To the design office,

We build automatic loading cells for machine shops and need our own six-axis industrial robot arm for them. It takes parts from conveyors, turns them over and loads machines standing all round it. We expect to buy 2,000 a year.

It must carry 50 kg, gripper included, and reach 2,050 mm from its turning axis to the wrist centre. The load's centre lies up to 200 mm ahead of the tool flange and 150 mm off its axis. At 1.8 m from the turning axis, the wrist must work anywhere between 0.6 and 1.8 m above the floor. It must turn a full circle. We need 175°/s on the first three axes, 250°/s on the next two and 355°/s on the last, repeating to ±0.1 mm. If power fails, it must hold its load.

Tools fit ISO 9409-1-100-6-M8. The floor has eight M20 anchors, at the corners and mid-sides of a 630 mm square; the foot must stay within 800 mm square. Complete with whatever it stands on, the robot may weigh 900 kg, because our hoists lift one tonne.

There is coolant mist everywhere and direct splash near the tool, so we ask for IP54 on the body and IP67 from the forearm outward. Nothing may hang loose between base and elbow. The gripper needs air through an 8 mm hose, eight inputs and eight outputs at the elbow. Our cabinet connects through one pluggable cable.

We can pay €26,000 each, without the cabinet. We understand that you have machining, sheet metal, welding, moulding, painting and assembly in house, and buy from foundries, forges, gear makers, stampers, rubber and electronics firms, and drive suppliers.

Regards,
Head of purchasing, cell systems

The designer's answer:

**What 50 kg means at each axis**

The load's centre is 375 mm ahead of the wrist centre if I put the flange 175 mm out, and 150 mm aside. That is 404 mm from the fifth axis: 50 × 9.81 × 0.404 = 198 N m, or about 210 with the head's own weight. J4 sees the same when the wrist is bent square. J6 sees 50 × 9.81 × 0.15 = 74 N m.

For the large axes I estimate 110 kg for the upper arm, 61 for the elbow, 21 for the forearm and 15 for the wrist. Stretched level, J3 then holds about 980 N m and J2 about 2,700 N m.

**Reaching both the conveyor and the chuck**

The shoulder axis lies 150 mm ahead of the turning axis. The upper arm is 870 mm long, and the wrist centre lies 1,016 mm along and 170 mm above the elbow axis, so 1,030 mm from it. Together they reach 2,050 mm.

Bolted to the floor, the shoulder would be 565 mm high. At 1.8 m radius the arm has √(1,900² − 1,650²) = 942 mm up or down, so the wrist would stop at 1.51 m and miss the 1.8 m asked for. A 700 mm pedestal lifts the shoulder to 1,265 mm and gives 0.32 to 2.21 m.

A cast pedestal would need a large pattern for a plain box. Laser-cut S235 plate, welded into a 520 mm square column with 10 mm walls, serves the price better. The 720 mm foot takes the given anchors. The shoulder's peak torque alone, 7,800 N m over 630 mm, puts about 4 kN on each of three anchors.

**Three motor sizes for six axes**

The price speaks against six different motors. J1 and J2 share a 30 N m motor, J3 has one of 12 N m, and the wrist has three of 4 N m. Bought cycloidal reducers carry the next link on their own main bearings and have little play, which the repeatability needs. After a fifth is lost in the gearing, and a little more on the way to J5 and J6:

- J2 gives 30 × 135 × 0.8 = 3,240 N m, rated 3,200, against 2,700. A balancer could shrink this motor, but it would add a mechanism and a fourth motor size, so there is none.
- J3 gives 12 × 120 × 0.8 = 1,150 N m against 980.
- J4 and J5 are rated 250 and 240 N m against 210, and J6 155 against 74.

At the asked speeds the J2 motor turns fastest: 29.2 × 135 = 3,940 rpm, under its 4,000. Every motor has a brake. At J2 it holds 35 × 135 = 4,700 N m, at J3 12 × 120 = 1,440 N m, at J4 and J5 4 × 78 = 312 N m, and at J6 4 × 53.3 = 213 N m, each more than its load.

**Keeping motors out of the wrist**

Motors beside the wrist would shorten the drive train. But two of them, 4.3 kg each and a metre out, add 84 N m at J3 and halve its spare torque. They would also sit in the splash and need cables through J4. All three wrist motors therefore stand behind the elbow's gearbox. Their gear pairs are alike, 40 and 52 teeth of module 1.5. They turn the J4 reducer, a tube, and a shaft inside that tube.

Both shafts end in sliding splines, so the aluminium forearm can grow. In the wrist, mitre gears turn the drives round the corner. J6's drive crosses 72 mm in the head's cheek. Two direct gears would reach 109.5 mm ahead of the J5 axis, past the head's front face at 100; two gears of 24 teeth with an idler stay at 91.5.

**The forearm tips its reducer**

Standing still, load, wrist and forearm tilt the J4 reducer with about 730 N m. In a working ramp I estimate 1,530, but its bearings are rated for 900. A larger reducer would thicken the elbow and load J3. Instead, a C45 spindle on the fixed carrier reaches into the forearm and supports it on a 6012 bearing, 197 mm ahead of the reducer's bearings. I estimate that 690 N m remain on the reducer, still to be tested.

**Iron below the elbow, aluminium beyond**

Turret and upper arm are ductile iron, which is stiff, and tougher than grey iron under blows at the stops. The arm is a closed beam of about 154 by 103 mm at mid-length, with 14 mm walls. Its fifteen M12 screws at 115 mm radius grip with 46 kN each; at a friction of 0.15 they hold 11.9 kN m, against J2's 7,800 N m peak, before the six M16 help.

From the elbow outward the castings are A356. Iron would weigh 2.6 times as much, and J3 has only 170 N m to spare.

At 2,000 a year, sand casting suits these cored boxes. It asks for draft and 3 mm of stock on machined faces. The elbow hood is open on one side, so a gravity die makes it with thinner stock. Flat covers are laser-cut, cable brackets stamped, gaskets die-cut. Spur gears are hobbed and mitre gears milled, from 16MnCr5, and all are case-hardened.

**A full circle and still a stop**

A 30 mm pin meeting a fixed 28 mm lug at 192 mm radius would cost (30 + 28)/192 rad, or 17° of the circle. So the turret's pin throws a loose swing stop from one flank of a notch to the other, and J1 is stopped about 1° past ±180°.

At full speed and reach a crash brings about 3.5 kJ by estimate. The notch is in a cradle that slides and crushes a steel tube: 80 kN × 44 mm = 3.5 kJ. The drive's own peak, 6,000/0.192 = 31 kN, leaves the tube whole. The cradle is renewed without lifting the turret. J2 and J3 meet rubber 1° past their ranges. Whether rubber, lugs and ledges there take a blow at full speed isn't shown: its energy and force must be worked out before release, and a crushing piece like J1's added if they are too great.

**Cables on the axes**

A loop outside the elbow would be simpler but could snag. J1 and J3 therefore have hollow reducers, with pipes that keep grease from the cables. At J2 the bundle enters the upper arm on the axis through a guide on the turret. Thin ETFE-insulated cables twist over 500 mm at J1 and 300 mm at J3. One modular connector at the base takes the cabinet's cable; air and signals end at the elbow.

**Assembly and service**

The turret, J1 reducer and base are joined first and set on the pedestal. Then come the J2 drive, upper arm, elbow, drive shafts and forearm. The wrist is built and shimmed on a bench and pushed onto the splines; four flutes in the forearm let a long driver reach its twelve screws. Each chamber has grease ports, and the encoder cells change from behind the base.

**Check against the brief**

- Reach: met, 2,050 mm.
- Payload: rated torques cover the estimated holding loads of 50 kg at every axis; the tilting load on the J4 reducer's bearings is to be tested.
- Working height: met, 0.32 to 2.21 m at 1.8 m.
- Full circle: met, ±180°.
- Speeds: met by ratio and motor speed, with under 2% to spare at J2. Rated torque is a low-speed figure, so cycle times under full load are to be tested.
- Repeatability: to be tested. I expect about 1.4 minutes of arc of gear play at J6.
- Holding without power: met, by brake torque.
- Tool flange and anchors: met, with six M8 threads on a 100 mm circle, and eight 24 mm holes on the 630 mm square.
- Foot: met, 720 mm square. The cable plug overhangs it by about 115 mm at the rear.
- Mass: not yet certain. I reckon 815 kg against 900, of which the pedestal's 255 are an estimate. That leaves only 85 kg, so the masses of all parts must be summed from the model before castings are ordered.
- IP54 and IP67: to be tested. O-rings, lip seals and gaskets close the joints.
- Nothing loose, air, signals, one cable: met. Cables and hose run inside up to the elbow and end there in an 8 mm air fitting and a 19-pin socket with eight inputs and eight outputs; one plug at the base takes the cabinet's cable.
- Price: not costed. Quotes for drives and castings, and our own work, must be added up against the €26,000 before we commit to it. Shared motors, no balancer, the welded pedestal and sand castings serve it.
- Volume of 2,000 a year: the processes are chosen for it; capacity is to be confirmed.

Some weak spots remain. The air hose twists 160° each way at J3, a shear of 4 × 2.79/300 = 3.7%, so it is a wearing part. If it splits, a plain fitting at the elbow would let the gripper drop its part, so the air outlet there holds a non-return valve. A button on it vents the trapped air by hand, once the part is supported. How long the grip lasts depends on the gripper's own leakage. The crush force is only calculated. Before release J1 must be driven into its stop at full speed and reach with 50 kg on the flange and neither motor nor brake slowing it, and the stop strengthened if its tube is crushed solid; the new tube's wall and length then follow from the measured crush. Until then the robot lacks a proven J1 stop, and the model has no strengthening of it. The controller must correct the coupled wrist axes. Within their own ranges J2 and J3 could also drive the forearm into the turret, the base, the pedestal or the floor, so each robot comes with a common limit to be set in the controller. Braking distance included, it keeps elbow, forearm and wrist 50 mm off the floor and off a cylinder round the turning axis, 510 mm in radius and 960 mm high, which encloses pedestal, base and cable plug. It also keeps them 20 mm off the turret, whose motor bay stands above that cylinder and would be struck by a forearm folded back behind the upright upper arm.

design.py (build123d, millimetres) builds the pieces and their assembly, and ends with product, the parts list, where each made piece names the folder of its shop programs. Its other words: bodies: what moves as one, the first standing still; joins: how the copies of a body hold; joints: a tree, each at 0 in the pose drawn; stops: copies that meet at the end of a range; couples: gears, screws, belts and cables; followers: pushed along until they touch; order: each copy with the way it comes from, and how far; show: about six seconds of the product at work; stands: false if it is held, hung or bolted down; mounted: what a wall, door or bench holds; pushed: stays until it is moved on; yearly: how many are made in a year; spec: the ratings, loads, sizes and flows of such a product; drives: what moves each axis; tools: tool points with their payload; harnesses: wires and cables with their ends, holds and runs, cut to length; tolerances: datums, sizes and fits that matter, by piece. Part 1 of 5:

FILE: design.py
"""Six-axis handling robot, 50 kg at 2,050 mm, on a welded pedestal.

Each link has a frame of its own on its axis: x forward, y to the robot's left, z up.
A casting is its outer form less its cored room, with stock; its table of cuts then finishes it.
"""

from functools import cache
from math import acos, atan2, cos, degrees, pi, radians, sin, sqrt, tan
from typing import NamedTuple

from build123d import *


X, Y, Z = Vector(1, 0, 0), Vector(0, 1, 0), Vector(0, 0, 1)


# ---------------------------------------------------------------- work planes and patterns
def top(z, x=0, y=0):
    return Plane((x, y, z), X, Z)  # points on it are (x, y)


def under(z, x=0, y=0):
    return Plane((x, y, z), Y, -Z)  # (y, x)


def left(y, x=0, z=0):
    return Plane((x, y, z), Z, Y)  # (z, x)


def right(y, x=0, z=0):
    return Plane((x, y, z), X, -Y)  # (x, z)


def front(x, y=0, z=0):
    return Plane((x, y, z), Y, X)  # (y, z)


def rear(x, y=0, z=0):
    return Plane((x, y, z), Z, -X)  # (z, y)


def spun(plane, angle):
    return Plane(plane.location * Rot(0, 0, angle))


def flipped(plane):
    """The same plane seen from its other side; points on it are swapped."""
    return Plane(plane.origin, plane.y_dir, -plane.z_dir)


def facet(point, outward):
    return Plane(point, z_dir=outward)


def polar(radius, angle):
    return radius * cos(radians(angle)), radius * sin(radians(angle))


def ring(circle, count, start=0):
    return [polar(circle / 2, start + 360 * k / count) for k in range(count)]


def oblong(width, height, u=0, v=0):
    return [(u + i * width / 2, v + j * height / 2) for i, j in ((-1, -1), (1, -1), (1, 1), (-1, 1))]


def swapped(points):
    return [(v, u) for u, v in points]


def both_sides(points):
    return [*points, *((u, -v) for u, v in reversed(points))]


# ---------------------------------------------------------------- kinds of feature
class Bore(NamedTuple):
    """A round cut that goes down from its plane."""
    on: Plane
    d: float
    depth: float
    cored: float = 0  # the hole that is there before
    lead: float = 0  # chamfer at the mouth
    fit: bool = False  # H7


class Facing(NamedTuple):
    """A flat cut: the stock above the plane goes, within the outline."""
    on: Plane
    corners: list
    radius: float = 25
    stock: float = 5


class Drilling(NamedTuple):
    on: Plane
    at: list
    d: float
    depth: float
    thread: tuple = ()  # size, length
    head: tuple = ()  # counterbore: diameter, depth
    reamed: bool = False
    point: float = 140  # the drill's angle
    fine: float = 0  # the pitch of a fine thread


class Rim(NamedTuple):
    """A chamfer round the largest face that lies in its plane."""
    on: Plane
    size: float = 0.5
    over: float = 0  # shorter edges are left out


class Fixing(NamedTuple):
    """A set of screws; the plane is the mouth of their threads, and grip what they clamp."""
    body: str
    on: Plane
    at: list
    size: int
    length: int
    grip: float
    button: bool = False
    packing: float = 0  # a gasket or washer that they clamp as well
    locked: bool = True  # by compound, which also seals a thread that runs into a grease chamber


class Turned(NamedTuple):
    """A piece of revolution: from start, steps of (diameter, up to z)."""
    start: float
    outside: list
    inside: list = []
    edge: float = 0.5
    groove: tuple = ()  # diameter of the face that it is cut in and of its root, from z, to z
    ramp: tuple = ()  # a cone that ends one outer step: that step's end, the small diameter, the angle to the axis


class Gear(NamedTuple):
    module: float
    teeth: int
    face: tuple  # from z, to z
    blank: Turned
    key: int = 0
    key_play: float = 0


class Coupling(NamedTuple):
    """A sliding involute spline of 20 degrees."""
    module: float
    teeth: int
    bore: float  # of the socket, before it is broached
    face: tuple  # of the shaft's teeth: from z, to z


class Mitre(NamedTuple):
    """A straight mitre gear with its apex at the origin; it has a keyway, or the socket of a coupling."""
    teeth: int
    face: float
    inside: list
    hub: list
    socket: Coupling = None
    key_play: float = 0


class Motor(NamedTuple):
    side: float
    flange: float
    frame: float
    brake: float
    cap: tuple  # encoder: diameter, length
    pilot: float
    circle: float
    bolt: int
    collar: tuple  # diameter, length
    shaft: tuple
    key: int
    draw: int  # thread in the shaft's end
    core: float  # diameter of the rotor
    socket: tuple  # for power and brake: diameter, distance from the flange


class Reducer(NamedTuple):
    """A cycloidal reducer; z = 0 is its carrier's face, with the nose below it."""
    d: float
    flange: tuple  # from z, to z
    spigot: tuple  # diameter, from z, to z
    bore: float
    face: float
    nose: float
    cheeks: tuple  # z where the discs begin, where they end, and where the carrier ends
    bearing: tuple  # section of the main bearings: height, width
    posts: tuple  # circle, count, diameter
    lobes: int
    crank: float
    centre: tuple  # diameter of the hole in the nose, up to z
    cord: float


def o_ring_groove(d, cord, z):
    """For a squeeze of a fifth and a fill of 70%."""
    return d, d - 1.6 * cord, z - 0.7 * cord, z + 0.7 * cord


# ---------------------------------------------------------------- axes
SHOULDER_X, SHOULDER_Z, UPPER_ARM, ELBOW_RISE, FOREARM, FLANGE_X = 150, 565, 870, 170, 1016, 175
POSE = {"J1": 28, "J2": -43.5, "J3": -67.5, "J4": 110, "J5": 50, "J6": 0}  # J3 is taken from the upper arm
RANGE = {"J1": (-180, 180), "J2": (-90, 135), "J3": (-82, 238), "J4": (-360, 360), "J5": (-125, 125), "J6": (-360, 360)}
# The controller counts J3 from the level, and with J2 it covers -160 to 280 there; against the upper arm the forearm folds until it nears the shoulder.
OVERRUN = 1  # J1, J2 and J3 meet their stops so many degrees past the range
RATIO = {"J1": 30, "J2": 135, "J3": 45, "J4": 59, "J5": 59, "J6": 41}  # turns of each reducer's input against its case

# ---------------------------------------------------------------- shop sizes
STOCK, DRAFT = 3, 1.5
SEAT_RISE, CAST_RIM = 1, 0.8  # a screw's milled seat above a cast skin; chamfer where a milled face meets that skin
BACKLASH = 0.02  # off each spur tooth, in modules; the flanks are ground after hardening, which is no step of its own
SLIP, PRESS, SHRINK, DRIVEN = 0.04, 0.012, 0.06, 0.08  # on the diameter: clearance, bearing seat k5, gear pressed on warm, pipe driven in
END_PLAY, LIP_BITE, LIP_RAMP = 0.3, 0.15, 15  # of a trapped collar; how far a seal's lip is drawn into its track, and the angle that leads it there
WARM_FIT = {10: 0.03, 40: 0.05, 95: 0.06}  # steel of these diameters is so much larger than its aluminium bore, and still tight at 75 C
GASKET_T, GASKET = 2, 1.6  # as cut, and as squeezed
HARD_WASHER, EARTH_WASHER = (6.4, 11, 1.6), (5.3, 10, 0.6)  # bore, outside, thickness
DOWEL, SHIM_T = (8, 20), 0.5  # each shim is picked on the bench, in steps of 0.02, for its mitre pair's backlash
SHIMS = {"Cross shaft shim": (10, 16), "J6 pinion shim": (15, 21)}  # DIN 988
PORT, PORT_PLUG, FINE = 16, (21, 3, 12, 8), 1.5  # DIN 908 M16 x 1.5: collar, its height, thread length, key
PITCH = {3: 0.5, 4: 0.7, 5: 0.8, 6: 1, 8: 1.25, 10: 1.5, 12: 1.75, 16: 2, 20: 2.5}  # ISO 261
TAP_DRILL = {3: 2.5, 4: 3.3, 5: 4.2, 6: 5, 8: 6.8, 10: 8.5, 12: 10.2, 16: 14, 20: 17.5}
CLEARANCE = {3: 3.4, 4: 4.5, 5: 5.5, 6: 6.6, 8: 9, 10: 11, 12: 13.5, 16: 17.5, 20: 24}  # ISO 273
COUNTERBORE = {4: 8, 5: 10, 6: 11, 8: 15, 10: 18, 12: 24, 16: 26, 20: 42}
CAP_HEAD = {3: (5.5, 2.5), 4: (7, 3), 5: (8.5, 4), 6: (10, 5), 8: (13, 6), 10: (16, 8), 12: (18, 10), 16: (24, 14), 20: (30, 17)}  # ISO 4762
BUTTON_HEAD = {5: (9.5, 2.75, 3), 6: (10.5, 3.3, 4), 8: (14, 4.4, 5)}  # ISO 7380
KEY_RISE = {3: 1.2, 5: 2, 6: 2.5, 8: 3, 10: 3}  # above the shaft, DIN 6885
KEY_ROOF, KEY, KEY_LENGTH, KEYSEAT = 0.2, 3, 10, 1.8
KEY_PLAY = 0.1  # a gear's keyway is so much wider where the key comes with a motor or reducer; the key is bedded in retaining compound, which fills the play
BEARINGS = {6001: (12, 28, 8), 6012: (60, 95, 18), 6805: (25, 37, 7), 6807: (35, 47, 7), 6808: (40, 52, 7), 6900: (10, 22, 6), 6901: (12, 24, 6), 6902: (15, 28, 7)}  # clearance C3; 6001 and 6012 are sealed, the others are open and pass the grease on
RACEWAY = (0.8, 1.5)
J1_SEAL, J3_SEAL, J4_SEAL, TUBE_SEAL, J5_SEAL = (75, 95, 10), (55, 72, 8), (75, 95, 10), (28, 40, 7), (40, 52, 7)  # DIN 3760

# ---------------------------------------------------------------- motors and reducers
MAIN_MOTOR = Motor(174, 18, 175, 40, (100, 40), 114.3, 200, 12, (40, 10), (32, 42), 10, 8, 104, (30, 75))
ELBOW_MOTOR = Motor(130, 14, 135, 35, (86, 32), 110, 145, 8, (30, 8), (22, 36), 6, 6, 76, (24, 100))
WRIST_MOTOR = Motor(90, 10, 100, 30, (70, 28), 80, 100, 6, (20, 6), (14, 26), 5, 5, 52, (20, 26))
PILOT, NOSE, CORD, SOCKET_RISE, CRANK_COLLAR, DISC_GAP = 6, 8, 2, 5, 6, 1.2
J1_REDUCER = Reducer(350, (2, 94), (300, 94, 104), 276, 270, 170, (42, 84, 104), (12, 16), (195, 8, 36), 30, 104, (75, 12), 3)
J2_REDUCER = Reducer(312, (2, 30), (268, 30, 64), 256, 252, 130, (31, 53, 64), (9, 10), (165, 6, 40), 39, 50, (20, 10), 3)
J3_REDUCER = Reducer(216, (2, 27), (180, 27, 63), 166, 160, 96, (26, 52, 63), (7, 9), (120, 12, 14), 45, 76, (55, 10), 3)
J4_REDUCER = Reducer(152, (2, 61), (124, 61, 68), 124, 120, 84, (18, 45, 61), (9, 13), (97, 12, 10), 59, 50, (), 2)
J5_REDUCER = Reducer(140, (18, 60), (108, 3, 18), 98, 90, 58, (18, 42, 55), (5, 9), (74, 8, 11), 59, 40, (), 2)
J6_REDUCER = Reducer(124, (2, 60), (98, 60, 66), 90, 89, 40, (22, 46, 57), (5, 8), (58, 8, 11), 41, 26, (0, 8), 2)

# ---------------------------------------------------------------- gears and shafts
NECK_X = 241  # the face of the elbow housing's neck, where the J4 reducer begins
SHAFT_COLLAR_X, TUBE_BEARING_X, CIRCLIP = 140, 168, (33.6, 38.2, 1.5)  # both rear bearings lie clear of the gears' press fits; snap ring SB 37, which has no eyes: opening, groove, thickness
SHAFT_BEARING_X, SHAFT_CIRCLIP = SHAFT_COLLAR_X - BEARINGS[6001][2], (25.3, 28.8, 1.2)  # snap ring SB 28, behind the J6 shaft's bearing
SHAFT_CIRCLIP_GROOVE = BEARINGS[6001][1], SHAFT_CIRCLIP[1], SHAFT_BEARING_X - SHAFT_CIRCLIP[2] - 0.1, SHAFT_BEARING_X
J1_PINION = Gear(2.5, 28, (29, 55), Turned(10, [(56, 29), (75, 55)], [(32, 43), (46, 55)], 1), 10, KEY_PLAY)
J1_WHEEL = Gear(2.5, 112, (108, 132), Turned(108, [(285, 132)], [(96, 132)], 1), 10, KEY_PLAY)
J3_PINION = Gear(2, 30, (19, 37), Turned(8, [(42, 19), (64, 37)], [(22, 37)]), 6, KEY_PLAY)
J3_WHEEL = Gear(2, 80, (67, 83), Turned(67, [(164, 83)], [(70, 83)], 1), 8, KEY_PLAY)
PINION_NOSE = (18, 8)  # each wrist pinion bears on the motor shaft's collar alone, and its hub runs clear of the motor's pilot
J4_PINION = Gear(1.5, 40, (43, 59), Turned(6, [PINION_NOSE, (30, 43), (63, 59)], [(14, 59)]), 5, KEY_PLAY)
J5_PINION = Gear(1.5, 40, (28, 42), Turned(6, [PINION_NOSE, (30, 28), (63, 42)], [(14, 42)]), 5, KEY_PLAY)
J6_PINION = Gear(1.5, 40, (13, 27), Turned(6, [PINION_NOSE, (30, 13), (63, 27)], [(14, 27)]), 5, KEY_PLAY)
J4_WHEEL = Gear(1.5, 52, (144, 158), Turned(144, [(81, 158)], [(45, 158)]), 6, KEY_PLAY)
GEAR_SPACER = Turned(158, [(28.5, TUBE_BEARING_X)], [(25.1, TUBE_BEARING_X)], 0.2)  # between the J5 gear and the inner ring of the tube's bearing
J5_WHEEL = Gear(1.5, 52, (129, 141), Turned(129, [(81, 141), (35, GEAR_SPACER.start)], [(28 - PRESS, SHAFT_COLLAR_X), (25 - PRESS, GEAR_SPACER.start)], groove=SHAFT_CIRCLIP_GROOVE), KEY)  # its bore holds the J6 shaft's bearing
J6_WHEEL = Gear(1.5, 52, (114, 126), Turned(114, [(81, 126), (16, SHAFT_BEARING_X)], [(10 - PRESS, SHAFT_BEARING_X)], 0.3), KEY)
CHEEK_GEAR = Gear(1.5, 24, (70, 82), Turned(68, [(16, 70), (39, 82)], [(10 - PRESS, 82)], 0.3), KEY)
IDLER = Gear(1.5, 24, (70, 83), Turned(70, [(39, 83)], [(22 - PRESS, 76), (19, 77), (22 - PRESS, 83)], 0.3))
MITRE_MODULE, MITRE_TIP, MITRE_ROOT = 2, 1.6, 2.1
MITRE_PLAY, MITRE_RELIEF = 0.03, 0.06  # off each tooth, and more at tip and root; the pairs are lapped after hardening, which is no step of its own
# The wrist is a unit: its two mitre pinions run in a cartridge, and slide onto the splines of the forearm's shafts with room to grow.
J5_COUPLING, J6_COUPLING = Coupling(1, 25, 23.5, (FOREARM - 86, FOREARM - 67)), Coupling(0.5, 20, 9.4, (FOREARM - 66, FOREARM - 47))
J5_PINION_BEARINGS, J6_PINION_BEARINGS, PINION_COLLAR = (36, 113), (26, 57), (123, 127)  # from the wrist's centre
J5_MITRE = Mitre(26, 7, [(25 - PRESS, 46)], [(36, 43), (32, 46)], key_play=KEY_PLAY)
J6_MITRE = Mitre(18, 6.5, [(10 - PRESS, 28 - SHIM_T)], [(20, 26), (16, 28 - SHIM_T)], key_play=KEY_PLAY)
J5_MITRE_PINION = Mitre(*J5_MITRE[:2], [(28 - PRESS, 64), (J5_COUPLING.bore, 86), (28 - PRESS, 120)], [(39, J5_PINION_BEARINGS[0]), (35 + PRESS, 120)], J5_COUPLING)
J6_MITRE_PINION = Mitre(*J6_MITRE[:2], [(11.5, 44), (J6_COUPLING.bore, 64)], [(20, J6_PINION_BEARINGS[0] - SHIM_T), (15 + PRESS, 64)], J6_COUPLING)
PINION_SEAT = 56
PINION_CARTRIDGE = Turned(J5_PINION_BEARINGS[0], [(PINION_SEAT - SLIP / 2, PINION_COLLAR[0]), (69.5, PINION_COLLAR[1])], [(47 - PRESS, 43), (44, J5_PINION_BEARINGS[1]), (47 - PRESS, PINION_COLLAR[1])])
J1_INPUT = Turned(14, [(104, 108), (96 + SHRINK, 132)], [(80, 132)])
J2_INPUT = Turned(12, [(50, 83)], [(15, 40), (9, 50), (32, 83)])
J3_INPUT = Turned(12, [(76, 67), (70 + SHRINK, 83)], [(60, 83)])
J4_INPUT = Turned(-97, [(45 + 2 * PRESS, -83), (50, 61)], [(37.5, TUBE_BEARING_X - NECK_X - 5), (37 - PRESS, TUBE_BEARING_X - NECK_X + 7), (34, 61)])
J5_INPUT = Turned(-17, [(25 + PRESS, 1), (40, 55)])
J6_INPUT = Turned(10, [(26, 60 + SHIM_T), (10 + PRESS, 74)], [], 0.3)
J1_PIPE = Turned(-11, [(88, -NOSE), (75 + DRIVEN, 12), (75 - SLIP, 168)], [(68, 168)], 1)
J3_PIPE = Turned(-11, [(80, -NOSE), (55 + DRIVEN, 10), (55 - SLIP, 107)], [(49, 107)], 1)
PIPES, CABLE_BUSH = {"J1": J1_PIPE, "J3": J3_PIPE}, (2, 20, 4)  # a plastic bush in each mouth: wall, length, lip
NEEDLE_BEARING, NEEDLE_X = (12, 18, 16), 826  # HK 1216: it steadies the J6 shaft, which would whirl above 3,700 rpm; its seat is reamed from the tube's front end
TUBE_RELIEF_X = FOREARM - 104
J5_TUBE = Turned(SHAFT_COLLAR_X + 1, [(25 + PRESS, TUBE_BEARING_X + 7), (28 - SLIP, TUBE_RELIEF_X), (27, J5_COUPLING.face[1])],
                 [(17, NEEDLE_X), (NEEDLE_BEARING[1] - SLIP / 2, NEEDLE_X + NEEDLE_BEARING[2] + 1), (18.3, J5_COUPLING.face[1])],
                 0.4, (28, 22.3, TUBE_RELIEF_X, J5_COUPLING.face[0]), (TUBE_RELIEF_X, 25, LIP_RAMP))  # a fitting sleeve covers the spline while the seals pass it
J6_JOURNAL = NEEDLE_X - 6, NEEDLE_X + NEEDLE_BEARING[2] + 8
J6_SHAFT = Turned(114, [(10 + PRESS, SHAFT_BEARING_X), (12, SHAFT_COLLAR_X), (15, J6_JOURNAL[0]), (NEEDLE_BEARING[0] - PRESS / 2, J6_JOURNAL[1]), (11, J6_COUPLING.face[1])], [],
                  0.3, (11, 8.6, FOREARM - 76, J6_COUPLING.face[0]), (J6_JOURNAL[1], 11, LIP_RAMP))
CROSS_SHAFT = Turned(14, [(10 + PRESS, 28), (12, 34), (15, 62), (12, 68), (10 + PRESS, 82)], [], 0.3)
TUBE_KEYS, SHAFT_KEYS, CROSS_KEYS = (150,), (121.5,), (21, 75)
CARTRIDGE_RING_Y, CLIP = 56, (8, 16, 1)  # DIN 6799: groove, outside, thickness
CHEEK_FLOOR, CARTRIDGE_TOP, CARTRIDGE_FLANGE = 64, 68, (64, 44)  # the flange's diameter, and its width over the flats
CARTRIDGE = Turned(28, [(40 + PRESS, 49), (40 + WARM_FIT[40], CHEEK_FLOOR), (CARTRIDGE_FLANGE[0], CARTRIDGE_TOP)], [(24 - PRESS, 34), (21, 62), (24 - PRESS, CARTRIDGE_TOP)], 0.4, o_ring_groove(40, CORD, CARTRIDGE_RING_Y))
IDLER_PIN = Turned(48, [(10 + WARM_FIT[10], CHEEK_FLOOR), (16, CARTRIDGE_TOP), (13, 70), (10, 87.3)], [], 0.4, (10, CLIP[0], IDLER.face[1], IDLER.face[1] + CLIP[2] + 0.05))  # it ends just under the gear cover
BEARING_SPACER = Turned(J6_PINION_BEARINGS[0] + BEARINGS[6902][2], [(27.8, J6_PINION_BEARINGS[1])], [(24.4, J6_PINION_BEARINGS[1])], 0.3)

# ---------------------------------------------------------------- pedestal
PEDESTAL_H = 700
TOP_PLATE, TOP_T, TOP_CORNER, COLUMN, COLUMN_T = 640, 24, 12, 520, 10
FOOT_PLATE, FOOT_T, VENT = 720, 20, 300
ANCHORS = [*oblong(630, 630), *ring(630, 4)]
FOOT_FIXTURE = oblong(440, 440)  # inside the column; the plate is screwed down by these holes to be chamfered
COLUMN_H = PEDESTAL_H - TOP_T - FOOT_T
LOCATING_PIN, LOCATING_AT = (12, 28), [(205, 170), (-150, -215)]  # a round and a diamond pin set the base on the pedestal

# ---------------------------------------------------------------- base
BASE_W, BASE_FOOT_T, BASE_DECK, BASE_SEAT, BASE_REAR, BASE_WALL, BASE_CEILING = 535, 26, 150, 168, -302, 14, 132
BASE_FOOT = both_sides([(224, 232), (190, BASE_W / 2), (-228, BASE_W / 2)])
BASE_TOWER = both_sides([(205, 110), (135, 184), (-280, 184)])
BASE_SIDES, BASE_SLOPE, BASE_LUG = oblong(300, 526, 30), facet((122, 0, BASE_DECK), (9, 0, 2)), oblong(106, 76, 205)
BASE_BOX = both_sides([(-30, 243), (122, 238), (200, 160)])  # (z, y)
BASE_HUMP = both_sides([(100, 166), (172, 164), (196, 140)])
BASE_BOX_X, BASE_HUMP_X, BASE_BOSS = -226, -140, 352
BOX_ROOM_W = 446  # the box's side walls are thicker, so that the transport threads stay blind
BASE_MOUTH, BASE_FUNNEL, BASE_THROAT = 270, 110, 78  # the throat keeps the cable pipe's collar in
NOTCH = both_sides([(112, 22), (168, 78)])  # (z, x), for the sling
BASE_WINDOW = both_sides([(22, 214), (112, 212), (178, 146)])
CONNECTOR_PLATE, PLATE_T = both_sides([(4, 236), (119, 233), (196, 156)]), 5
BOTTOM_PLATE_D, BOTTOM_RECESS, SHEET_T = 310, 8, 3
PLATE_X = BASE_REAR - GASKET
PANEL = rear(PLATE_X - PLATE_T)
BATTERY_AT, SOCKET_AT, AIR_AT, BOARD_AT, EARTH_AT = (100, 70), (92, -146), (128, 156), (106, -50), (44, -84)
BATTERY_BOX, BATTERY_WELL, BATTERY_RISE, BATTERY_SINK, CELL = 96, 76, 30, 36, (33, 61.5)  # IEC R20 cells
SOCKET, SOCKET_RIM, HOOD_H = (120, 43), 14, 66  # rectangular connector, size 24B
SOCKET_SINK, AIR_TAIL = 10, 22
GLAND, GLAND_D, GLAND_BEND, GLAND_NUT = (16, 30), 40, 34, 20  # the elbow gland's height above the middle, and its straight length; the jacket ends in its nut, and the single cores take the bend
BOARD, BOARD_T, STANDOFF, STANDOFF_D = (70, 80), 1.6, 11, 4.2
ZERO_BLOCK, ZERO_BLOCK_X, ZERO_MARK_X = (50, 50, 52), 227, 247
# The turret's stop pin throws the swing stop over from one flank of its notch to the other, so that J1 makes a full turn before it is stopped
SWING_PIVOT, SWING_W, SWING_REACH, SWING_T, SWING_LEAN = rear(-180, 0, 182), 28, 58, 20, 36
SWING_PIN = Turned(0, [(16, 40), (25, 44.5)], edge=1)
STOP_PIN_D, STOP_PIN_AT, STOP_PIN_SINK, STOP_PIN_DROP = 30, under(BASE_SEAT + J1_REDUCER.flange[1], 192), 44, 38
STOP_PIN = Turned(-STOP_PIN_SINK, [(STOP_PIN_D - SLIP, STOP_PIN_DROP)], edge=1, ramp=(STOP_PIN_DROP, 18, SWING_LEAN))  # its cone lies flat on the swing stop, over the cradle's ear
# The notch is in a ductile iron cradle, which a blow drives along a channel of the base against a crush tube: about 80 kN over 44 mm take up 3.5 kJ.
# Two shear screws keep it in the middle until then, and the drive's own 31 kN leave the tube whole. With the gib off, the cradle tips out from under the turret and is renewed
CRADLE, CRADLE_SEAT = (52, 130, 60), top(156, SWING_PIVOT.origin.X)  # its origin is the middle of its lower front edge
CRADLE_SHOULDER, CRADLE_FOOT = (27, 50), (SWING_PIN.outside[0][1] - 0.5, 12)  # from so far behind the front, so high; the zero pointer passes over the shoulder
GIB, GIB_SEAT = (27, 120, 10), top(CRADLE_SEAT.origin.Z + CRADLE_FOOT[1] + END_PLAY, -240)
CRUSH_TUBE, CRUSH_AT, CRUSH_SINK = (25, 30, 68), (-18, 22), 4  # bore, outside, length; its axis in the cradle, as (x, z)
CHANNEL_W, CHANNEL_BACK, CHANNEL_FLOOR = 260, -257, 161
BASE_PORT, PORT_SEAT_D = Plane((-254, 220, 140), X, (0, 1, 1)).offset(SEAT_RISE), PORT_PLUG[0] + 3
J1_AXIS = top(BASE_SEAT)

# ---------------------------------------------------------------- turret
DISC_Z, DISC_D, DISC_T, DRUM_D, DECK_Z, TURRET_WALL = BASE_SEAT + J1_REDUCER.flange[1], 430, 18, 406, 335, 14
J1_CENTRES = J1_PINION.module * (J1_PINION.teeth + J1_WHEEL.teeth) / 2
J1_MOTOR_ANGLE, J1_MOTOR_Z, GEAR_ROOF = 260, 330, 305
J1_MOTOR_SEAT = top(J1_MOTOR_Z, *polar(J1_CENTRES, J1_MOTOR_ANGLE))
HUB_Y, RING_D, RING_BACK, J2_MOTOR_Y, J2_FLOOR = 65, 344, -25, -28, -6
RING_Y = HUB_Y - J2_REDUCER.flange[1]
J2_MOTOR_SEAT = right(J2_MOTOR_Y, SHOULDER_X, SHOULDER_Z)
BAY = [(240, 684), (60, 684), (-110, 632), (-200, 572), (-194, 400), (-130, 290), (215, 290), (300, 440), (297, 600)]  # (x, z)
BAY_SLOPE, BAY_TOP, BAY_LIP = 34, 684, 24
BAY_SPLIT = Plane((0, J2_MOTOR_Y, BAY_TOP), X, (0, *polar(1, 180 - BAY_SLOPE)))
BAY_FACETS = [facet((0, 28, DECK_Z), (0, 50, 1)), facet((-116, 28, DECK_Z), (-42, 27, 1)), facet((-112, 24, 597), (-12, 12, 23))]
BAY_SCREWS = [(230, 674), (145, 674), (60, 674), (-104, 623), (-188, 542), (-186, 474), (-183, 404), (-122, 310), (-40, 310), (43, 310), (126, 310), (208, 310), (289, 444), (286, 595)]
BAY_WINDOW = [(227, -26), (64, -26), (-99, -85), (-175, -147), (-170, -337), (-123, -428), (210, -428), (276, -288), (273, -108)]  # on the split
COVER_Y, COVER_WALL, COVER_FLANGE = -302, 5, 8
COVER_FACETS = [facet((0, COVER_Y, 0), -Y), facet((0, -254, 665), (0, -3, 4)), facet((0, -272, 325), (0, -3, -4)), facet((-176, -262, 0), (-4, -3, 0))]
DUCT, DUCT_Z, DUCT_Y = [(56, 0), (56, 60), (12, 260), (-139, 260), (-118, 0)], (322, 421), 226
DUCT_WINDOW = oblong(56, 70, 374, -65)  # (z, x)
ACCESS_PLATE, ACCESS_WINDOW, ACCESS_SCREWS = (130, 84), (96, 50), oblong(112, 66)
WALL_PAD_Y = 30
WALL_ACCESS, DUCT_ACCESS = left(WALL_PAD_Y, -67, 497), spun(top(424, -67, 128), 90)
STOP_R, BUFFER, BUFFER_ANGLES, LUG_ANGLE, LUG = 205, (44, 30, 32), (-80, 169), 22, (46, 42)
LEDGE = [(-26, 0), (34, 0), (34, 27), (-26, 17)]  # it backs each buffer and takes the blow: along the radius, and behind the buffer
POINTER_FACE, POINTER, POINTER_T = front(220, 0, 282), (50, 72, 50), 5  # width, drop, reach
POINTER_HEEL, POINTER_NOTCH = -14, (9, 30)  # half width and depth of the notch, in which the zero mark shows
TURRET_FIXTURE, BAY_FIXTURE = ([polar(189, angle) for angle in angles] for angles in ((44, 62, 138, 168), (226, 300, 322)))  # holes for the fixture's screws; those into the motor bay are plugged afterwards
DRUM_POCKETS, DRUM_POCKET = (28, 152), (44, 32, 14)
DRUM_RIB, DRUM_RIB_T, DRUM_RIBS = [(190, 276), (213, 276), (213, 286), (202, 331), (190, 331)], 10, (18, 38, 190)  # (radius, z); two flank the front pocket, one stands under the bay
SKIRT = [(-90, 130), (-120, 130), (-194, -5), (-194, -45), (-150, -128), (-90, -128)]  # it blends the bay's rear wall into drum and duct
SKIRT_ROOF = facet((-146, 52, 372), (-6, 3, 7))
SPARE_SEAT, SPARE_SEAT_D = Plane(SKIRT_ROOF.origin, Z.cross(SKIRT_ROOF.z_dir), SKIRT_ROOF.z_dir).offset(SEAT_RISE), 14
GUIDE = [(328, 5), (328, -135), (415, -135)]  # (z, x)
GUIDE_R, GUIDE_H, GUIDE_FLOOR, GUIDE_RIM, GUIDE_EYE, CROWN_H = 76, 32, 8, 15, 90, 32
GUIDE_SCREWS = [(612, 199), (616, 105), (524, 1), (432, -104), (337, -118), (337, 2), (426, 98), (520, 201)]
GUIDE_BUSH_SEAT = left(DUCT_Y + GUIDE_FLOOR - 1.5, SHOULDER_X, SHOULDER_Z)
BUSH_BORES = {**{axis: pipe.inside[0][0] for axis, pipe in PIPES.items()}, "J2": GUIDE_EYE}  # the J2 bush reaches across the joint into the arm's eye
CROWN_FACET = facet((-40, DUCT_Y + GUIDE_H + CROWN_H, 0), (-1, 6, 0))

# ---------------------------------------------------------------- upper arm
ARM_ROWS = [  # z, half width, half width of the outer face, y of inner face, shoulder and outer face
    (0, 160, 152, 70, 160, 168), (45, 154, 132, 70, 161, 177), (115, 134, 84, 70, 165, 212), (200, 108, 80, 76, 182, 214), (270, 91, 77, 92, 199, 214),
    (350, 81, 69, 105, 202, 214), (450, 77, 65, 111, 202, 214), (610, 76, 64, 113, 202, 214), (720, 93, 84, 124, 195, 204), (800, 107, 100, 129, 197, 204), (UPPER_ARM, 109, 102, 129, 197, 204)]
ARM_PARTING, ARM_WALL, HUB_FLOOR, HEAD_Y, HEAD_FLOOR = 150, 14, 105, 125, 150
POCKET_R, POCKET_TOP, SPINE, RIB, RIB_ANGLE = (70, 142), 111, 92, 16, 118
LUG_GUSSET = [facet((68, 40, 0), (-30, -1, 0)), facet((82, 40, 0), (30, -1, 0)), facet((0, 42, 200), (0, -4, 3)), under(190), left(120), top(300)]  # it braces the J2 stop lug against the beam
GATE_FLAT, ARM_FIXTURE = 2.5, [(-29, -101), (29, -101)]  # (x, z) from J3: holes for the fixture's screws, plugged afterwards
BOSS_D, BOSS_Y, BOSS_DRAFT, HEAD_ROOM_D = 132, 221, 3, 168
HUB_EYE, HUB_TUNNEL = 96, SPINE - 26  # the eye tapers into the tunnel, so that the cables meet no edge
V_RING = (7, 7.9, 11.5)  # V-120A between boss and cable guide: height, width of the body, fitted width
HUB_PORT = left(HUB_FLOOR - 4)  # the J2 motor's draw screw is reached through it
ARM_COVER_FACE, ARM_COVER, ARM_WINDOW = left(216, 0, 198), (150, 146), (112, 104)
HEAD_COVER_FACE, HEAD_COVER_R = left(207, 0, UPPER_ARM), 103
HEAD_COVER_TAIL = both_sides([(-58, 101), (-120, 66)])  # (z, x) from the axis
HEAD_COVER_SCREWS = both_sides([polar(94, 18), polar(94, 64), (-50, 91), (-108, 60)])
HEAD_SPARE_HOLES, CAP_PLUG_AT, CAP_PLUG_D, BARB = both_sides([(-103, 87)]), polar(62, -60), 16, 0.5  # the cap plug lies over the J3 reducer's grease nipple

# ---------------------------------------------------------------- elbow
ELBOW_Y, ELBOW_SIDE, ELBOW_WALL, ELBOW_BOSS = HEAD_Y - J3_REDUCER.flange[1], -190, 8, 224
ELBOW_TOP, ELBOW_FRONT, BLOCK_Y = 290, 178, (-165, 93)
ELBOW_BLOCK = [(ELBOW_FRONT, 30), (ELBOW_FRONT, ELBOW_TOP), (-162, ELBOW_TOP), (-162, 42), (-120, 30)]  # (x, z)
ELBOW_BOX = [(-155, 62), (-126, -22), (-88, -80), (-36, -114), (199, -114), (199, 62), (60, 130), (-100, 130)]
BLOCK_FACET = facet((-48, 93, 0), (-3, 4, 0))
BOX_FACET = facet((-116, 34, 10), (-20, 11, -2))
HOOD_SLOPE = 41
HOOD_SPLIT = Plane((-158, 0, 50), (cos(radians(HOOD_SLOPE)), 0, sin(radians(HOOD_SLOPE))), (-sin(radians(HOOD_SLOPE)), 0, cos(radians(HOOD_SLOPE))))
HOOD_RIM = [(3, -164), (356, -164), (360, 92), (148, 92), (3, 10)]  # (along the slope, y)
HOOD_GASKET = [(3, -164), (356, -164), (365, 93), (146, 93), (3, 10)]
HOOD_WINDOW = [(20, -142), (338, -142), (343, 0), (343, 84), (149, 84), (80, 42), (72, 24), (20, -4)]
HOOD_FACETS = [facet((-92, 0, 0), -X), facet((-30, 0, ELBOW_TOP), (-3, 0, 4)), facet((0, -25, 288), (0, -2, 7)), facet((-70, -146, 0), (-1, -1, 0))]
HOOD_SIDE = -147
HOOD_SCREWS = [(10, 2), (10, -75), (11, -153), (94, -155.5), (177, -155.5), (260, -155.5), (343, -155), (346, -112), (63, 35)]
HOOD_ROOF_SCREWS, HOOD_BOSS, HOOD_STOCK = [(348, -20), (348, 81)], 15, 1.5  # sunk in bosses; the deep side wall spans from corner to corner and keeps the gasket squeezed
SIDE_COVER = [(-138, 54), (-120, -20), (-84, -75), (-34, -109), (194, -109), (194, 58), (58, 124), (-64, 124)]
SIDE_WINDOW = [(-118, 46), (-103, -13), (-72, -61), (-29, -90), (30, -95), (178, -95), (178, 46), (92, 52), (54, 104), (-56, 104)]
SIDE_GASKET_WINDOW = [(min(x, 177), max(z, -93)) for x, z in SIDE_WINDOW]
SIDE_SCREWS, SIDE_COVER_T = [(-127, 50), (-60, 115), (40, 115), (120, 80), (185, 20), (185, -100), (72, -101), (-36, -97), (-99, -37)], 6  # stiff enough to squeeze its gasket between the screws
J3_CENTRES = J3_PINION.module * (J3_PINION.teeth + J3_WHEEL.teeth) / 2
J3_MOTOR_ANGLE, J3_MOTOR_Y, J3_FLOOR = -13, 22, 38
J3_MOTOR_SEAT = right(J3_MOTOR_Y, *polar(J3_CENTRES, J3_MOTOR_ANGLE))
WRIST_CENTRES = J4_PINION.module * (J4_PINION.teeth + J4_WHEEL.teeth) / 2
MOTOR_WALL, GEARBOX_SIDE, GEARBOX_FLOOR = (100, 111), -102, 70
WRIST_MOTOR_SEATS = {axis: front(MOTOR_WALL[0], y, ELBOW_RISE + z) for axis, angle in (("J4", 60), ("J5", 147), ("J6", 234)) for y, z in [polar(WRIST_CENTRES, angle)]}
NECK_D = (172, 152)
ELBOW_STOP_R, ELBOW_STOP_ANGLE, ELBOW_STOP_SPAN, ELBOW_STOP_Y, STOP_PAD = 196, 26.5, 19, 110, (38, 16, 8)  # a wedge beside the neck has a rubber pad on each flank, for the upper arm's lug at both ends of J3
ELBOW_STOP = Plane(Rot(0, -ELBOW_STOP_ANGLE, 0) * Plane((0, ELBOW_STOP_Y, 0), X, Y).location)
TOOL_SOCKET_FACE, TOOL_AIR_FACE = top(292, 146, -138), front(181, -124, 255)
ELBOW_SPARE_HOLES = [(250, 90), (224, 104), (203, 104), (182, 12)]  # (z, x): threads for the user's clamps, each closed by a screw

# ---------------------------------------------------------------- forearm and wrist
COLLAR_X, COLLAR_D, WRIST_JOINT, WRIST_FLANGE_D, WRIST_FLANGE_T = (NECK_X + J4_REDUCER.flange[1], 367), 148, -138, 110, 18
JOINT_X, COLLAR_FLOOR = FOREARM + WRIST_JOINT, 328
COLLAR, WRIST_FLANGE = Turned(COLLAR_X[0], [(COLLAR_D, COLLAR_X[1])]), Turned(JOINT_X - WRIST_FLANGE_T, [(WRIST_FLANGE_D, JOINT_X)])
FOREARM_SKIN = [(60, COLLAR_X[1]), (57, 775), (50, 846), (42, JOINT_X - WRIST_FLANGE_T - 6), (42, JOINT_X - WRIST_FLANGE_T)]  # (radius, x)
FLUTE, FLUTE_ANGLES = [(60, 728), (38, 830), (38, 848), (44, 854), (60, 854)], (45, 135, 225, 315)  # each leads the driver to three of the wrist's screws
# A steel spindle on the J4 carrier reaches into the forearm and carries it on a second bearing, which takes over half of the tilting moment off the reducer
SUPPORT_X, SPINDLE_PILOT, SPINDLE_FLANGE_T, SPINDLE_SEAL_X = 461, (70, 3), 12, 311
SUPPORT_SEAT = SUPPORT_X - J4_SEAL[2] - 3, SUPPORT_X + BEARINGS[6012][2]
J4_SPINDLE = Turned(COLLAR_X[0] - SPINDLE_PILOT[1], [(SPINDLE_PILOT[0] - PRESS, COLLAR_X[0]), (110, COLLAR_X[0] + SPINDLE_FLANGE_T), (80, SUPPORT_SEAT[0] - 1), (J4_SEAL[0] - SLIP, SUPPORT_X - 1), (BEARINGS[6012][0] - SLIP / 2, SUPPORT_SEAT[1] + 3)],
                    [(54, SPINDLE_SEAL_X - TUBE_SEAL[2]), (TUBE_SEAL[1], SPINDLE_SEAL_X), (36, SPINDLE_SEAL_X + 7), (48, SUPPORT_SEAT[1] + 3)], 0.8, ramp=(SUPPORT_X - 1, 72, LIP_RAMP))
FOREARM_ROOM = [(55, 240), (55, 331), (51, 360), (51, SUPPORT_SEAT[0] - 14), (44.5, SUPPORT_SEAT[0] - 2), (44.5, SUPPORT_SEAT[1] + 8), (50, SUPPORT_SEAT[1] + 22), (48, 735), (29, 828), (29, 852), (17, 866), (17, 950)]
HOSE_BOSS_D, HOSE_BOSSES = 22, [Plane((0, 67, x), X, Y) for x in (490, 690)]  # on top of the forearm, for the clamps of the tool's hose
WRIST_SPIGOT, WRIST_RING_X = (70, 7), JOINT_X + 3
WRIST_GROOVE = o_ring_groove(WRIST_SPIGOT[0], CORD, WRIST_RING_X)
J4_OUTLET_X = 313.5  # spent grease leaves by a plug in the collar, beyond the reducer's O-ring
BARREL_D, BARREL_W, WRIST_NECK = 90, 90, (86, 66)
FORK, EAR_D, CHEEK_R, CHEEK_Y, HEAD_HALF = 94, 144, 60, 86, 66
EAR_Y = -BARREL_W / 2 - J5_REDUCER.flange[0]
HEAD_X = 100
IDLER_X = CHEEK_GEAR.module * CHEEK_GEAR.teeth
WEDGE = both_sides([(42.5, 0.5), (112.5, 100.5), (-110, 100.5)])  # the neck's room at both ends of J5
GEAR_COVER_T, CHAMBER_W, CHAMBER_L = 6, CARTRIDGE_FLANGE[0] + 2, 2 * IDLER_X + CARTRIDGE_FLANGE[1] + 2
GEAR_COVER_SCREWS = both_sides([(88, 50), (25, 48), (-38, 28)])
CHAMBER = oblong(CHAMBER_W, CHAMBER_L, 0, IDLER_X)  # (z, x)
WRIST_CAP, CAP_RING_D = Turned(60, [(140, 66), (110, 71)], [], 1), 110
FLANGE_T, TOOL_CIRCLE = 15, 100
TOOL_FLANGE = Turned(0, [(125, FLANGE_T)], [(40, 9), (63, FLANGE_T)])  # ISO 9409-1-100-6-M8

# ---------------------------------------------------------------- cable brackets
BRACKET_T, BRACKET_FOOT, BRACKET_RISE, BRACKET_TONGUE, BRACKET_HOLES, TIE_X = 2, (26, 44), 14, (28, 18), [(-3, -14), (-3, 14)], 29
BRACKET_EARTH = (-3, 0)
BRACKETS = [  # body, seat; the tongue points along the seat's x
    ("base", Plane((-158, -90, 90), (7, 4, 0), -Z)), ("turret", Plane((-67, 140, 345), -Y, Z)), ("turret", Plane((103, -78, 392), (-4, 3, 0), Z)),
    ("turret", Plane((-140, -45, 505), -Z, (14, -9, 0))), ("turret", Plane((-4, DUCT_Y + GUIDE_FLOOR + 11, 432), (8, 0, 7), Y)),
    ("upper arm", Plane((0, 104, 225), -Z, Y)), ("elbow", Plane((0, -112, -22), -Y, Z)), ("upper arm", Plane((0, 149, 781), -Z, Y))]


def on_bay_split(points):
    return [(x, (z - BAY_TOP) / cos(radians(BAY_SLOPE))) for x, z in points]


def motor_fixing(body, seat, motor, length):
    return Fixing(body, seat, ring(motor.circle, 4, 45), motor.bolt, length, motor.flange)


# ---------------------------------------------------------------- screws
# Cap screws are class 12.9. At reducers and flanges they are tightened to 8 N m (M5), 14 (M6), 32 (M8), 66 (M10), 110 (M12) and 270 (M16).
# The faces of the J4 and J5 carriers are laid in flange sealant, which closes their screw holes against the grease
BUFFER_HOLES = [(-11, 0), (11, 0)]
J2_GROUPS = (60, 180, 300)
FIX = {
    "foot": Fixing("base", top(0), oblong(360, 460), 20, 50, 27),
    "J1 carrier": Fixing("base", under(BASE_SEAT), ring(215, 12, 15), 16, 60, BASE_SEAT - BASE_CEILING),
    "bottom plate": Fixing("base", under(BOTTOM_RECESS), ring(292, 6), 6, 12, SHEET_T, True),
    "connector plate": Fixing("base", rear(BASE_REAR), both_sides([(13, 45), (13, 135), (13, 225), (114, 223), (187, 148), (187, 50)]), 6, 16, PLATE_T, packing=GASKET),
    "battery box": Fixing("base", PANEL, oblong(86, 86, *BATTERY_AT), 4, 12, 5, packing=GASKET, locked=False),
    "battery cap": Fixing("base", PANEL.offset(GASKET + BATTERY_RISE), [BATTERY_AT], 4, 16, 8, locked=False),
    "earth": Fixing("base", front(PLATE_X), [EARTH_AT[::-1]], 5, 6, 0, True, EARTH_WASHER[2], locked=False),
    "base earth": Fixing("base", rear(CHANNEL_BACK - BASE_WALL), both_sides([(163, 22)]), 5, 10, 0, True, EARTH_WASHER[2], locked=False),
    "socket": Fixing("base", PANEL, oblong(130, 32, *SOCKET_AT), 4, 10, 5),
    "board": Fixing("base", front(PLATE_X + STANDOFF, *BOARD_AT[::-1]), oblong(BOARD[1] - 9, BOARD[0] - 9), 3, 6, BOARD_T),
    "shear": Fixing("base", CRADLE_SEAT, both_sides([(-CRADLE_FOOT[0] - 6, 28)]), 4, 12, 6, locked=False),
    "gib": Fixing("base", GIB_SEAT, [(0, y) for y in (-45, 0, 45)], 8, 30, GIB[2]),
    "zero block": Fixing("base", top(BASE_DECK + 2, ZERO_BLOCK_X), [(0, -13), (0, 13)], 8, 30, 16),
    "J1 case": Fixing("turret", under(DISC_Z), swapped(ring(325, 16, J1_MOTOR_ANGLE)[1:]), 12, 60, 40),
    "J1 motor": motor_fixing("turret", J1_MOTOR_SEAT, MAIN_MOTOR, 30),
    "J2 case": Fixing("turret", left(RING_Y, SHOULDER_X, SHOULDER_Z), ring(290, 20, 9), 10, 35, 17),
    "J2 motor": motor_fixing("turret", J2_MOTOR_SEAT, MAIN_MOTOR, 30),
    "buffers": Fixing("turret", left(WALL_PAD_Y, SHOULDER_X, SHOULDER_Z), [polar(STOP_R + step, a) for a in BUFFER_ANGLES for step, _ in BUFFER_HOLES], 8, 20, 8),
    "pointer": Fixing("turret", POINTER_FACE, [(-15, 0), (15, 0)], 6, 16, POINTER_T),
    "turret spare": Fixing("turret", SPARE_SEAT, [(0, 0)], 6, 12, 0, True),
    "motor cover": Fixing("turret", BAY_SPLIT, on_bay_split(BAY_SCREWS), 6, 16, COVER_FLANGE - 2, packing=GASKET),
    "wall plate": Fixing("turret", WALL_ACCESS, ACCESS_SCREWS, 6, 12, SHEET_T, True, GASKET),
    "duct plate": Fixing("turret", DUCT_ACCESS, ACCESS_SCREWS, 6, 12, SHEET_T, True, GASKET),
    "cable guide": Fixing("turret", left(DUCT_Y), [(354, -110), (400, -110), (354, -19), (394, -6)], 6, 16, GUIDE_FLOOR - 2),
    "cable cover": Fixing("turret", left(DUCT_Y + GUIDE_H), GUIDE_SCREWS, 6, 16, COVER_FLANGE - 2, packing=GASKET),
    "J2 carrier": Fixing("upper arm", left(HUB_Y), [polar(115, group + 13 * k) for group in J2_GROUPS for k in range(-2, 3)], 12, 55, HUB_FLOOR - HUB_Y - 2),
    "J2 carrier, inner": Fixing("upper arm", left(HUB_Y), [polar(88, group + k) for group in J2_GROUPS for k in (-11, 11)], 16, 60, HUB_FLOOR - HUB_Y - 2),
    "arm cover": Fixing("upper arm", ARM_COVER_FACE, oblong(130, 126), 6, 12, SHEET_T, True, GASKET),
    "arm earth": Fixing(*BRACKETS[5], [BRACKET_EARTH], 5, 10, BRACKET_T, True, EARTH_WASHER[2], locked=False),
    "head cover": Fixing("upper arm", HEAD_COVER_FACE, HEAD_COVER_SCREWS, 6, 12, SHEET_T, True, GASKET),
    "J3 carrier": Fixing("upper arm", left(HEAD_Y, 0, UPPER_ARM), ring(124, 12, 15), 10, 40, HEAD_FLOOR - HEAD_Y),
    "J3 case": Fixing("elbow", left(ELBOW_Y), ring(198, 12, 15), 8, 30, 16),
    "J3 motor": motor_fixing("elbow", J3_MOTOR_SEAT, ELBOW_MOTOR, 25),
    **{f"{axis} motor": motor_fixing("elbow", flipped(seat), WRIST_MOTOR, 20) for axis, seat in WRIST_MOTOR_SEATS.items()},
    "side cover": Fixing("elbow", right(ELBOW_SIDE), SIDE_SCREWS, 6, 16, SIDE_COVER_T, True, GASKET),
    "hood": Fixing("elbow", HOOD_SPLIT, HOOD_SCREWS, 5, 16, COVER_FLANGE - 2, packing=GASKET),
    "hood roof": Fixing("elbow", HOOD_SPLIT, HOOD_ROOF_SCREWS, 5, 16, COVER_FLANGE - 2, packing=GASKET),
    "elbow spares": Fixing("elbow", left(BLOCK_Y[1]), ELBOW_SPARE_HOLES, 5, 8, 0, True),
    "tool socket": Fixing("elbow", TOOL_SOCKET_FACE, oblong(28, 28), 4, 10, 3),
    "J4 carrier": Fixing("elbow", front(NECK_X, 0, ELBOW_RISE), ring(*J4_REDUCER.posts[:2], 15), 6, 90, J4_REDUCER.cheeks[2] + SPINDLE_FLANGE_T, packing=HARD_WASHER[2]),
    "J4 case": Fixing("forearm", front(COLLAR_X[0]), ring(135, 12, 15), 6, 80, COLLAR_X[1] - COLLAR_X[0]),
    "wrist": Fixing("forearm", rear(JOINT_X), [polar(48.5, angle + step) for angle in FLUTE_ANGLES for step in (-14, 0, 14)], 6, 30, WRIST_FLANGE_T),
    "pinion cartridge": Fixing("forearm", rear(FOREARM - PINION_COLLAR[0] + SHIM_T), ring(63, 4), 3, 10, PINION_COLLAR[1] - PINION_COLLAR[0], packing=SHIM_T),
    "J5 carrier": Fixing("forearm", right(-BARREL_W / 2, FOREARM), ring(*J5_REDUCER.posts[:2], 22.5), 6, 70, J5_REDUCER.cheeks[2], packing=HARD_WASHER[2]),
    "J5 case": Fixing("head", right(EAR_Y), ring(124, 10), 6, 60, 48),
    "gear cover": Fixing("head", left(CHEEK_Y), swapped(GEAR_COVER_SCREWS), 5, 16, GEAR_COVER_T, packing=GASKET),
    **{f"cartridge {k}": Fixing("head", left(CHEEK_FLOOR, x), oblong(51, 17), 5, 12, CARTRIDGE_TOP - CHEEK_FLOOR) for k, x in ((1, 0), (2, 2 * IDLER_X))},

    "J6 case": Fixing("head", front(HEAD_X), ring(111, 8, 22.5), 5, 45, 35),
    "J6 carrier": Fixing("flange", front(FLANGE_X - FLANGE_T), ring(78, 6, 15), 6, 20, 8),
    **{f"bracket {k}": Fixing(body, seat, BRACKET_HOLES, 5, 8, BRACKET_T, True) for k, (body, seat) in enumerate(BRACKETS, 1)},
    "J1 pinion": Fixing("J1 rotor", top(42), [(0, 0)], 8, 20, 7, True),
    "J2 input": Fixing("J2 rotor", top(42), [(0, 0)], 8, 25, 11),
    "J3 pinion": Fixing("J3 rotor", top(36), [(0, 0)], 6, 12, 5, True),
    "J4 pinion": Fixing("J4 rotor", top(26), [(0, 0)], 5, 45, 36),
    "J5 pinion": Fixing("J5 rotor", top(26), [(0, 0)], 5, 30, 19),
    "J6 pinion": Fixing("J6 rotor", top(26), [(0, 0)], 5, 16, 4),
}
DRAW_WASHERS = {8: (8.4, 42, 6), 6: (6.4, 30, 4), 5: (5.3, 20, 3)}
GREASE = {  # each chamber's body, and the seat and depth of its inlet and outlet
    "J1": ("turret", (left(200, 0, 296), 57), (rear(-200, 0, 296), 57)),
    "J2": ("turret", (front(319, -1, SHOULDER_Z), 40), (right(RING_BACK + 1, SHOULDER_X, SHOULDER_Z + 132), 22)),
    "J3": ("elbow", (left(77, 131, -22), 15), (under(-109, 0, 50), 28)),
    "J4": ("elbow", (left(91, 157, 194), 15), (left(91, 120, 164), 15)),
    "wrist": ("head", (top(59, 60, 75), 40), (right(EAR_Y + 1, 82), 43)),  # a second outlet lies in the wrist cap
}
# Each main reducer has a port on its far side too, over a passage in its carrier, so that fresh grease drives the old through discs and bearings
PASSAGES, PASSAGE_RING_D = {"J1 carrier": (107.5, 0), "J2 carrier": polar(100, 137), "J3 carrier": CAP_PLUG_AT}, 12
J1_OUTLET, J4_OUTLET = left(175, 0, 159), front(COLLAR_D / 2, 0, J4_OUTLET_X)
J2_OUTLET, J3_INLET = left(HUB_FLOOR, *PASSAGES["J2 carrier"][::-1]), left(HEAD_FLOOR, CAP_PLUG_AT[1], UPPER_ARM + CAP_PLUG_AT[0])
DOWELS = {"wrist": polar(44, 90), "J5 carrier": polar(37, 0), "J6 carrier": polar(38, 45)}  # beside the pilot, each clocks its joint and backs up the screws' grip
# At zero a witness mark on each side of the joint stands in line with the other
CASE_MARKS, CASE_MARK_Z = {"J2": 0, "J3": 180, "J4": 0, "J6": 0}, 7
WITNESS = {"J2": front(157.5, 86), "J3": rear(-109, 143, UPPER_ARM), "J4": left(76.5, NECK_X - 6, ELBOW_RISE), "J5": right(-WRIST_NECK[0] / 2, -80), "J5 ear": rear(-EAR_D / 2, -54), "J6": left(62.5, 0, 5)}


# ================================================================ features
def anticlockwise(corners):
    area = sum(a[0] * b[1] - a[1] * b[0] for a, b in zip(corners, [*corners[1:], corners[0]]))
    return list(corners) if area > 0 else list(reversed(corners))


def outline(corners, radius=0):
    with BuildSketch(mode=Mode.PRIVATE) as sketch:
        Polygon(*anticlockwise(corners), align=None)
        if radius:
            fillet(sketch.vertices(), radius)
    return sketch.sketch


def pad(on, sketch, height, taper=0, mode=Mode.ADD):
    extrude(on * sketch, height, taper=taper, mode=mode)


def boss(on, d, height, taper=0, mode=Mode.ADD):
    end = d / 2 - height * tan(radians(taper))
    add(Solid.make_cone(d / 2, end, height, on) if taper else Solid.make_cylinder(d / 2, height, on), mode=mode)


def spindle(points, on=Plane.XY, radius=0):
    """The solid that an outline of (radius, z) sweeps about the plane's normal."""
    face = Face(Wire.make_polygon([(r, 0, z) for r, z in points]))
    if radius:
        face = face.fillet_2d(radius, [v for v in face.vertices() if v.X > 0])
    return Solid.revolve(on * face, 360, Axis(on.origin, on.z_dir))


def walls(on, corners, draft=DRAFT):
    """The facets that stand on an outline and lean in by the draft."""
    points = [on.from_local_coords(p) for p in anticlockwise(corners)]
    return [facet(a, (b - a).normalized().cross(on.z_dir) + on.z_dir * tan(radians(draft))) for a, b in zip(points, [*points[1:], points[0]])]


def inset(facets, by):
    return [f.offset(-by) for f in facets]


def faceted(facets, radius):
    """The block inside the facets, with all edges rounded."""
    block = Solid.make_box(2000, 2000, 2000, Plane((-1000, -1000, -1000)))
    for plane in inset(facets, radius):
        block = block.split(plane, Keep.BOTTOM)
    return block.offset_3d([], radius) if radius else block


def tapped(fix, depth=0, on=None):
    length = round(fix.length - fix.grip + 1.5 * PITCH[fix.size] + 0.5)
    return Drilling(on or fix.on, fix.at, TAP_DRILL[fix.size], depth or length + 2 * PITCH[fix.size], (fix.size, length))


def plate_rims(low, high):
    return {"lower edge": Rim(under(low)), "upper edge": Rim(top(high))}


def seat_boss(seat, d):
    """A cast pad with stock on it, for a head that would else lie on the raw skin."""
    boss(seat.offset(-2 * SEAT_RISE), d, 2 * SEAT_RISE + STOCK, 3)


def seat_face(seat, d):
    return Facing(seat, oblong(d + 2, d + 2), 2, STOCK + 1)


def cleared(fix, thickness=0, on=None):
    """Clearance holes; where the piece is thicker than the grip they are counterbored."""
    thickness = thickness or fix.grip
    head = (COUNTERBORE[fix.size], thickness - fix.grip) if thickness > fix.grip else ()
    return Drilling((on or fix.on).offset(thickness), fix.at, CLEARANCE[fix.size], thickness + 0.5, head=head)


def faced(on, d, cored=0, stock=STOCK + 1):
    return Bore(on.offset(stock), d, stock, cored)


def motor_seat(seat, motor, stock=STOCK + 1):
    return Facing(seat, oblong(motor.side + 8, motor.side + 8), 25, stock)


def grease_ports(chamber):
    return {f"{chamber} grease {name}": Drilling(seat.offset(4), [(0, 0)], TAP_DRILL[6], depth + 4, (6, 16), (14, 4)) for name, (seat, depth) in zip(("inlet", "outlet"), GREASE[chamber][1:])}


def plugged(on, depth, thread=14):
    return Drilling(on, [(0, 0)], TAP_DRILL[8], depth, (8, thread), point=118)


def dowel_hole(on, at):
    return Drilling(on, [at], DOWEL[0], DOWEL[1] / 2 + 1, reamed=True)
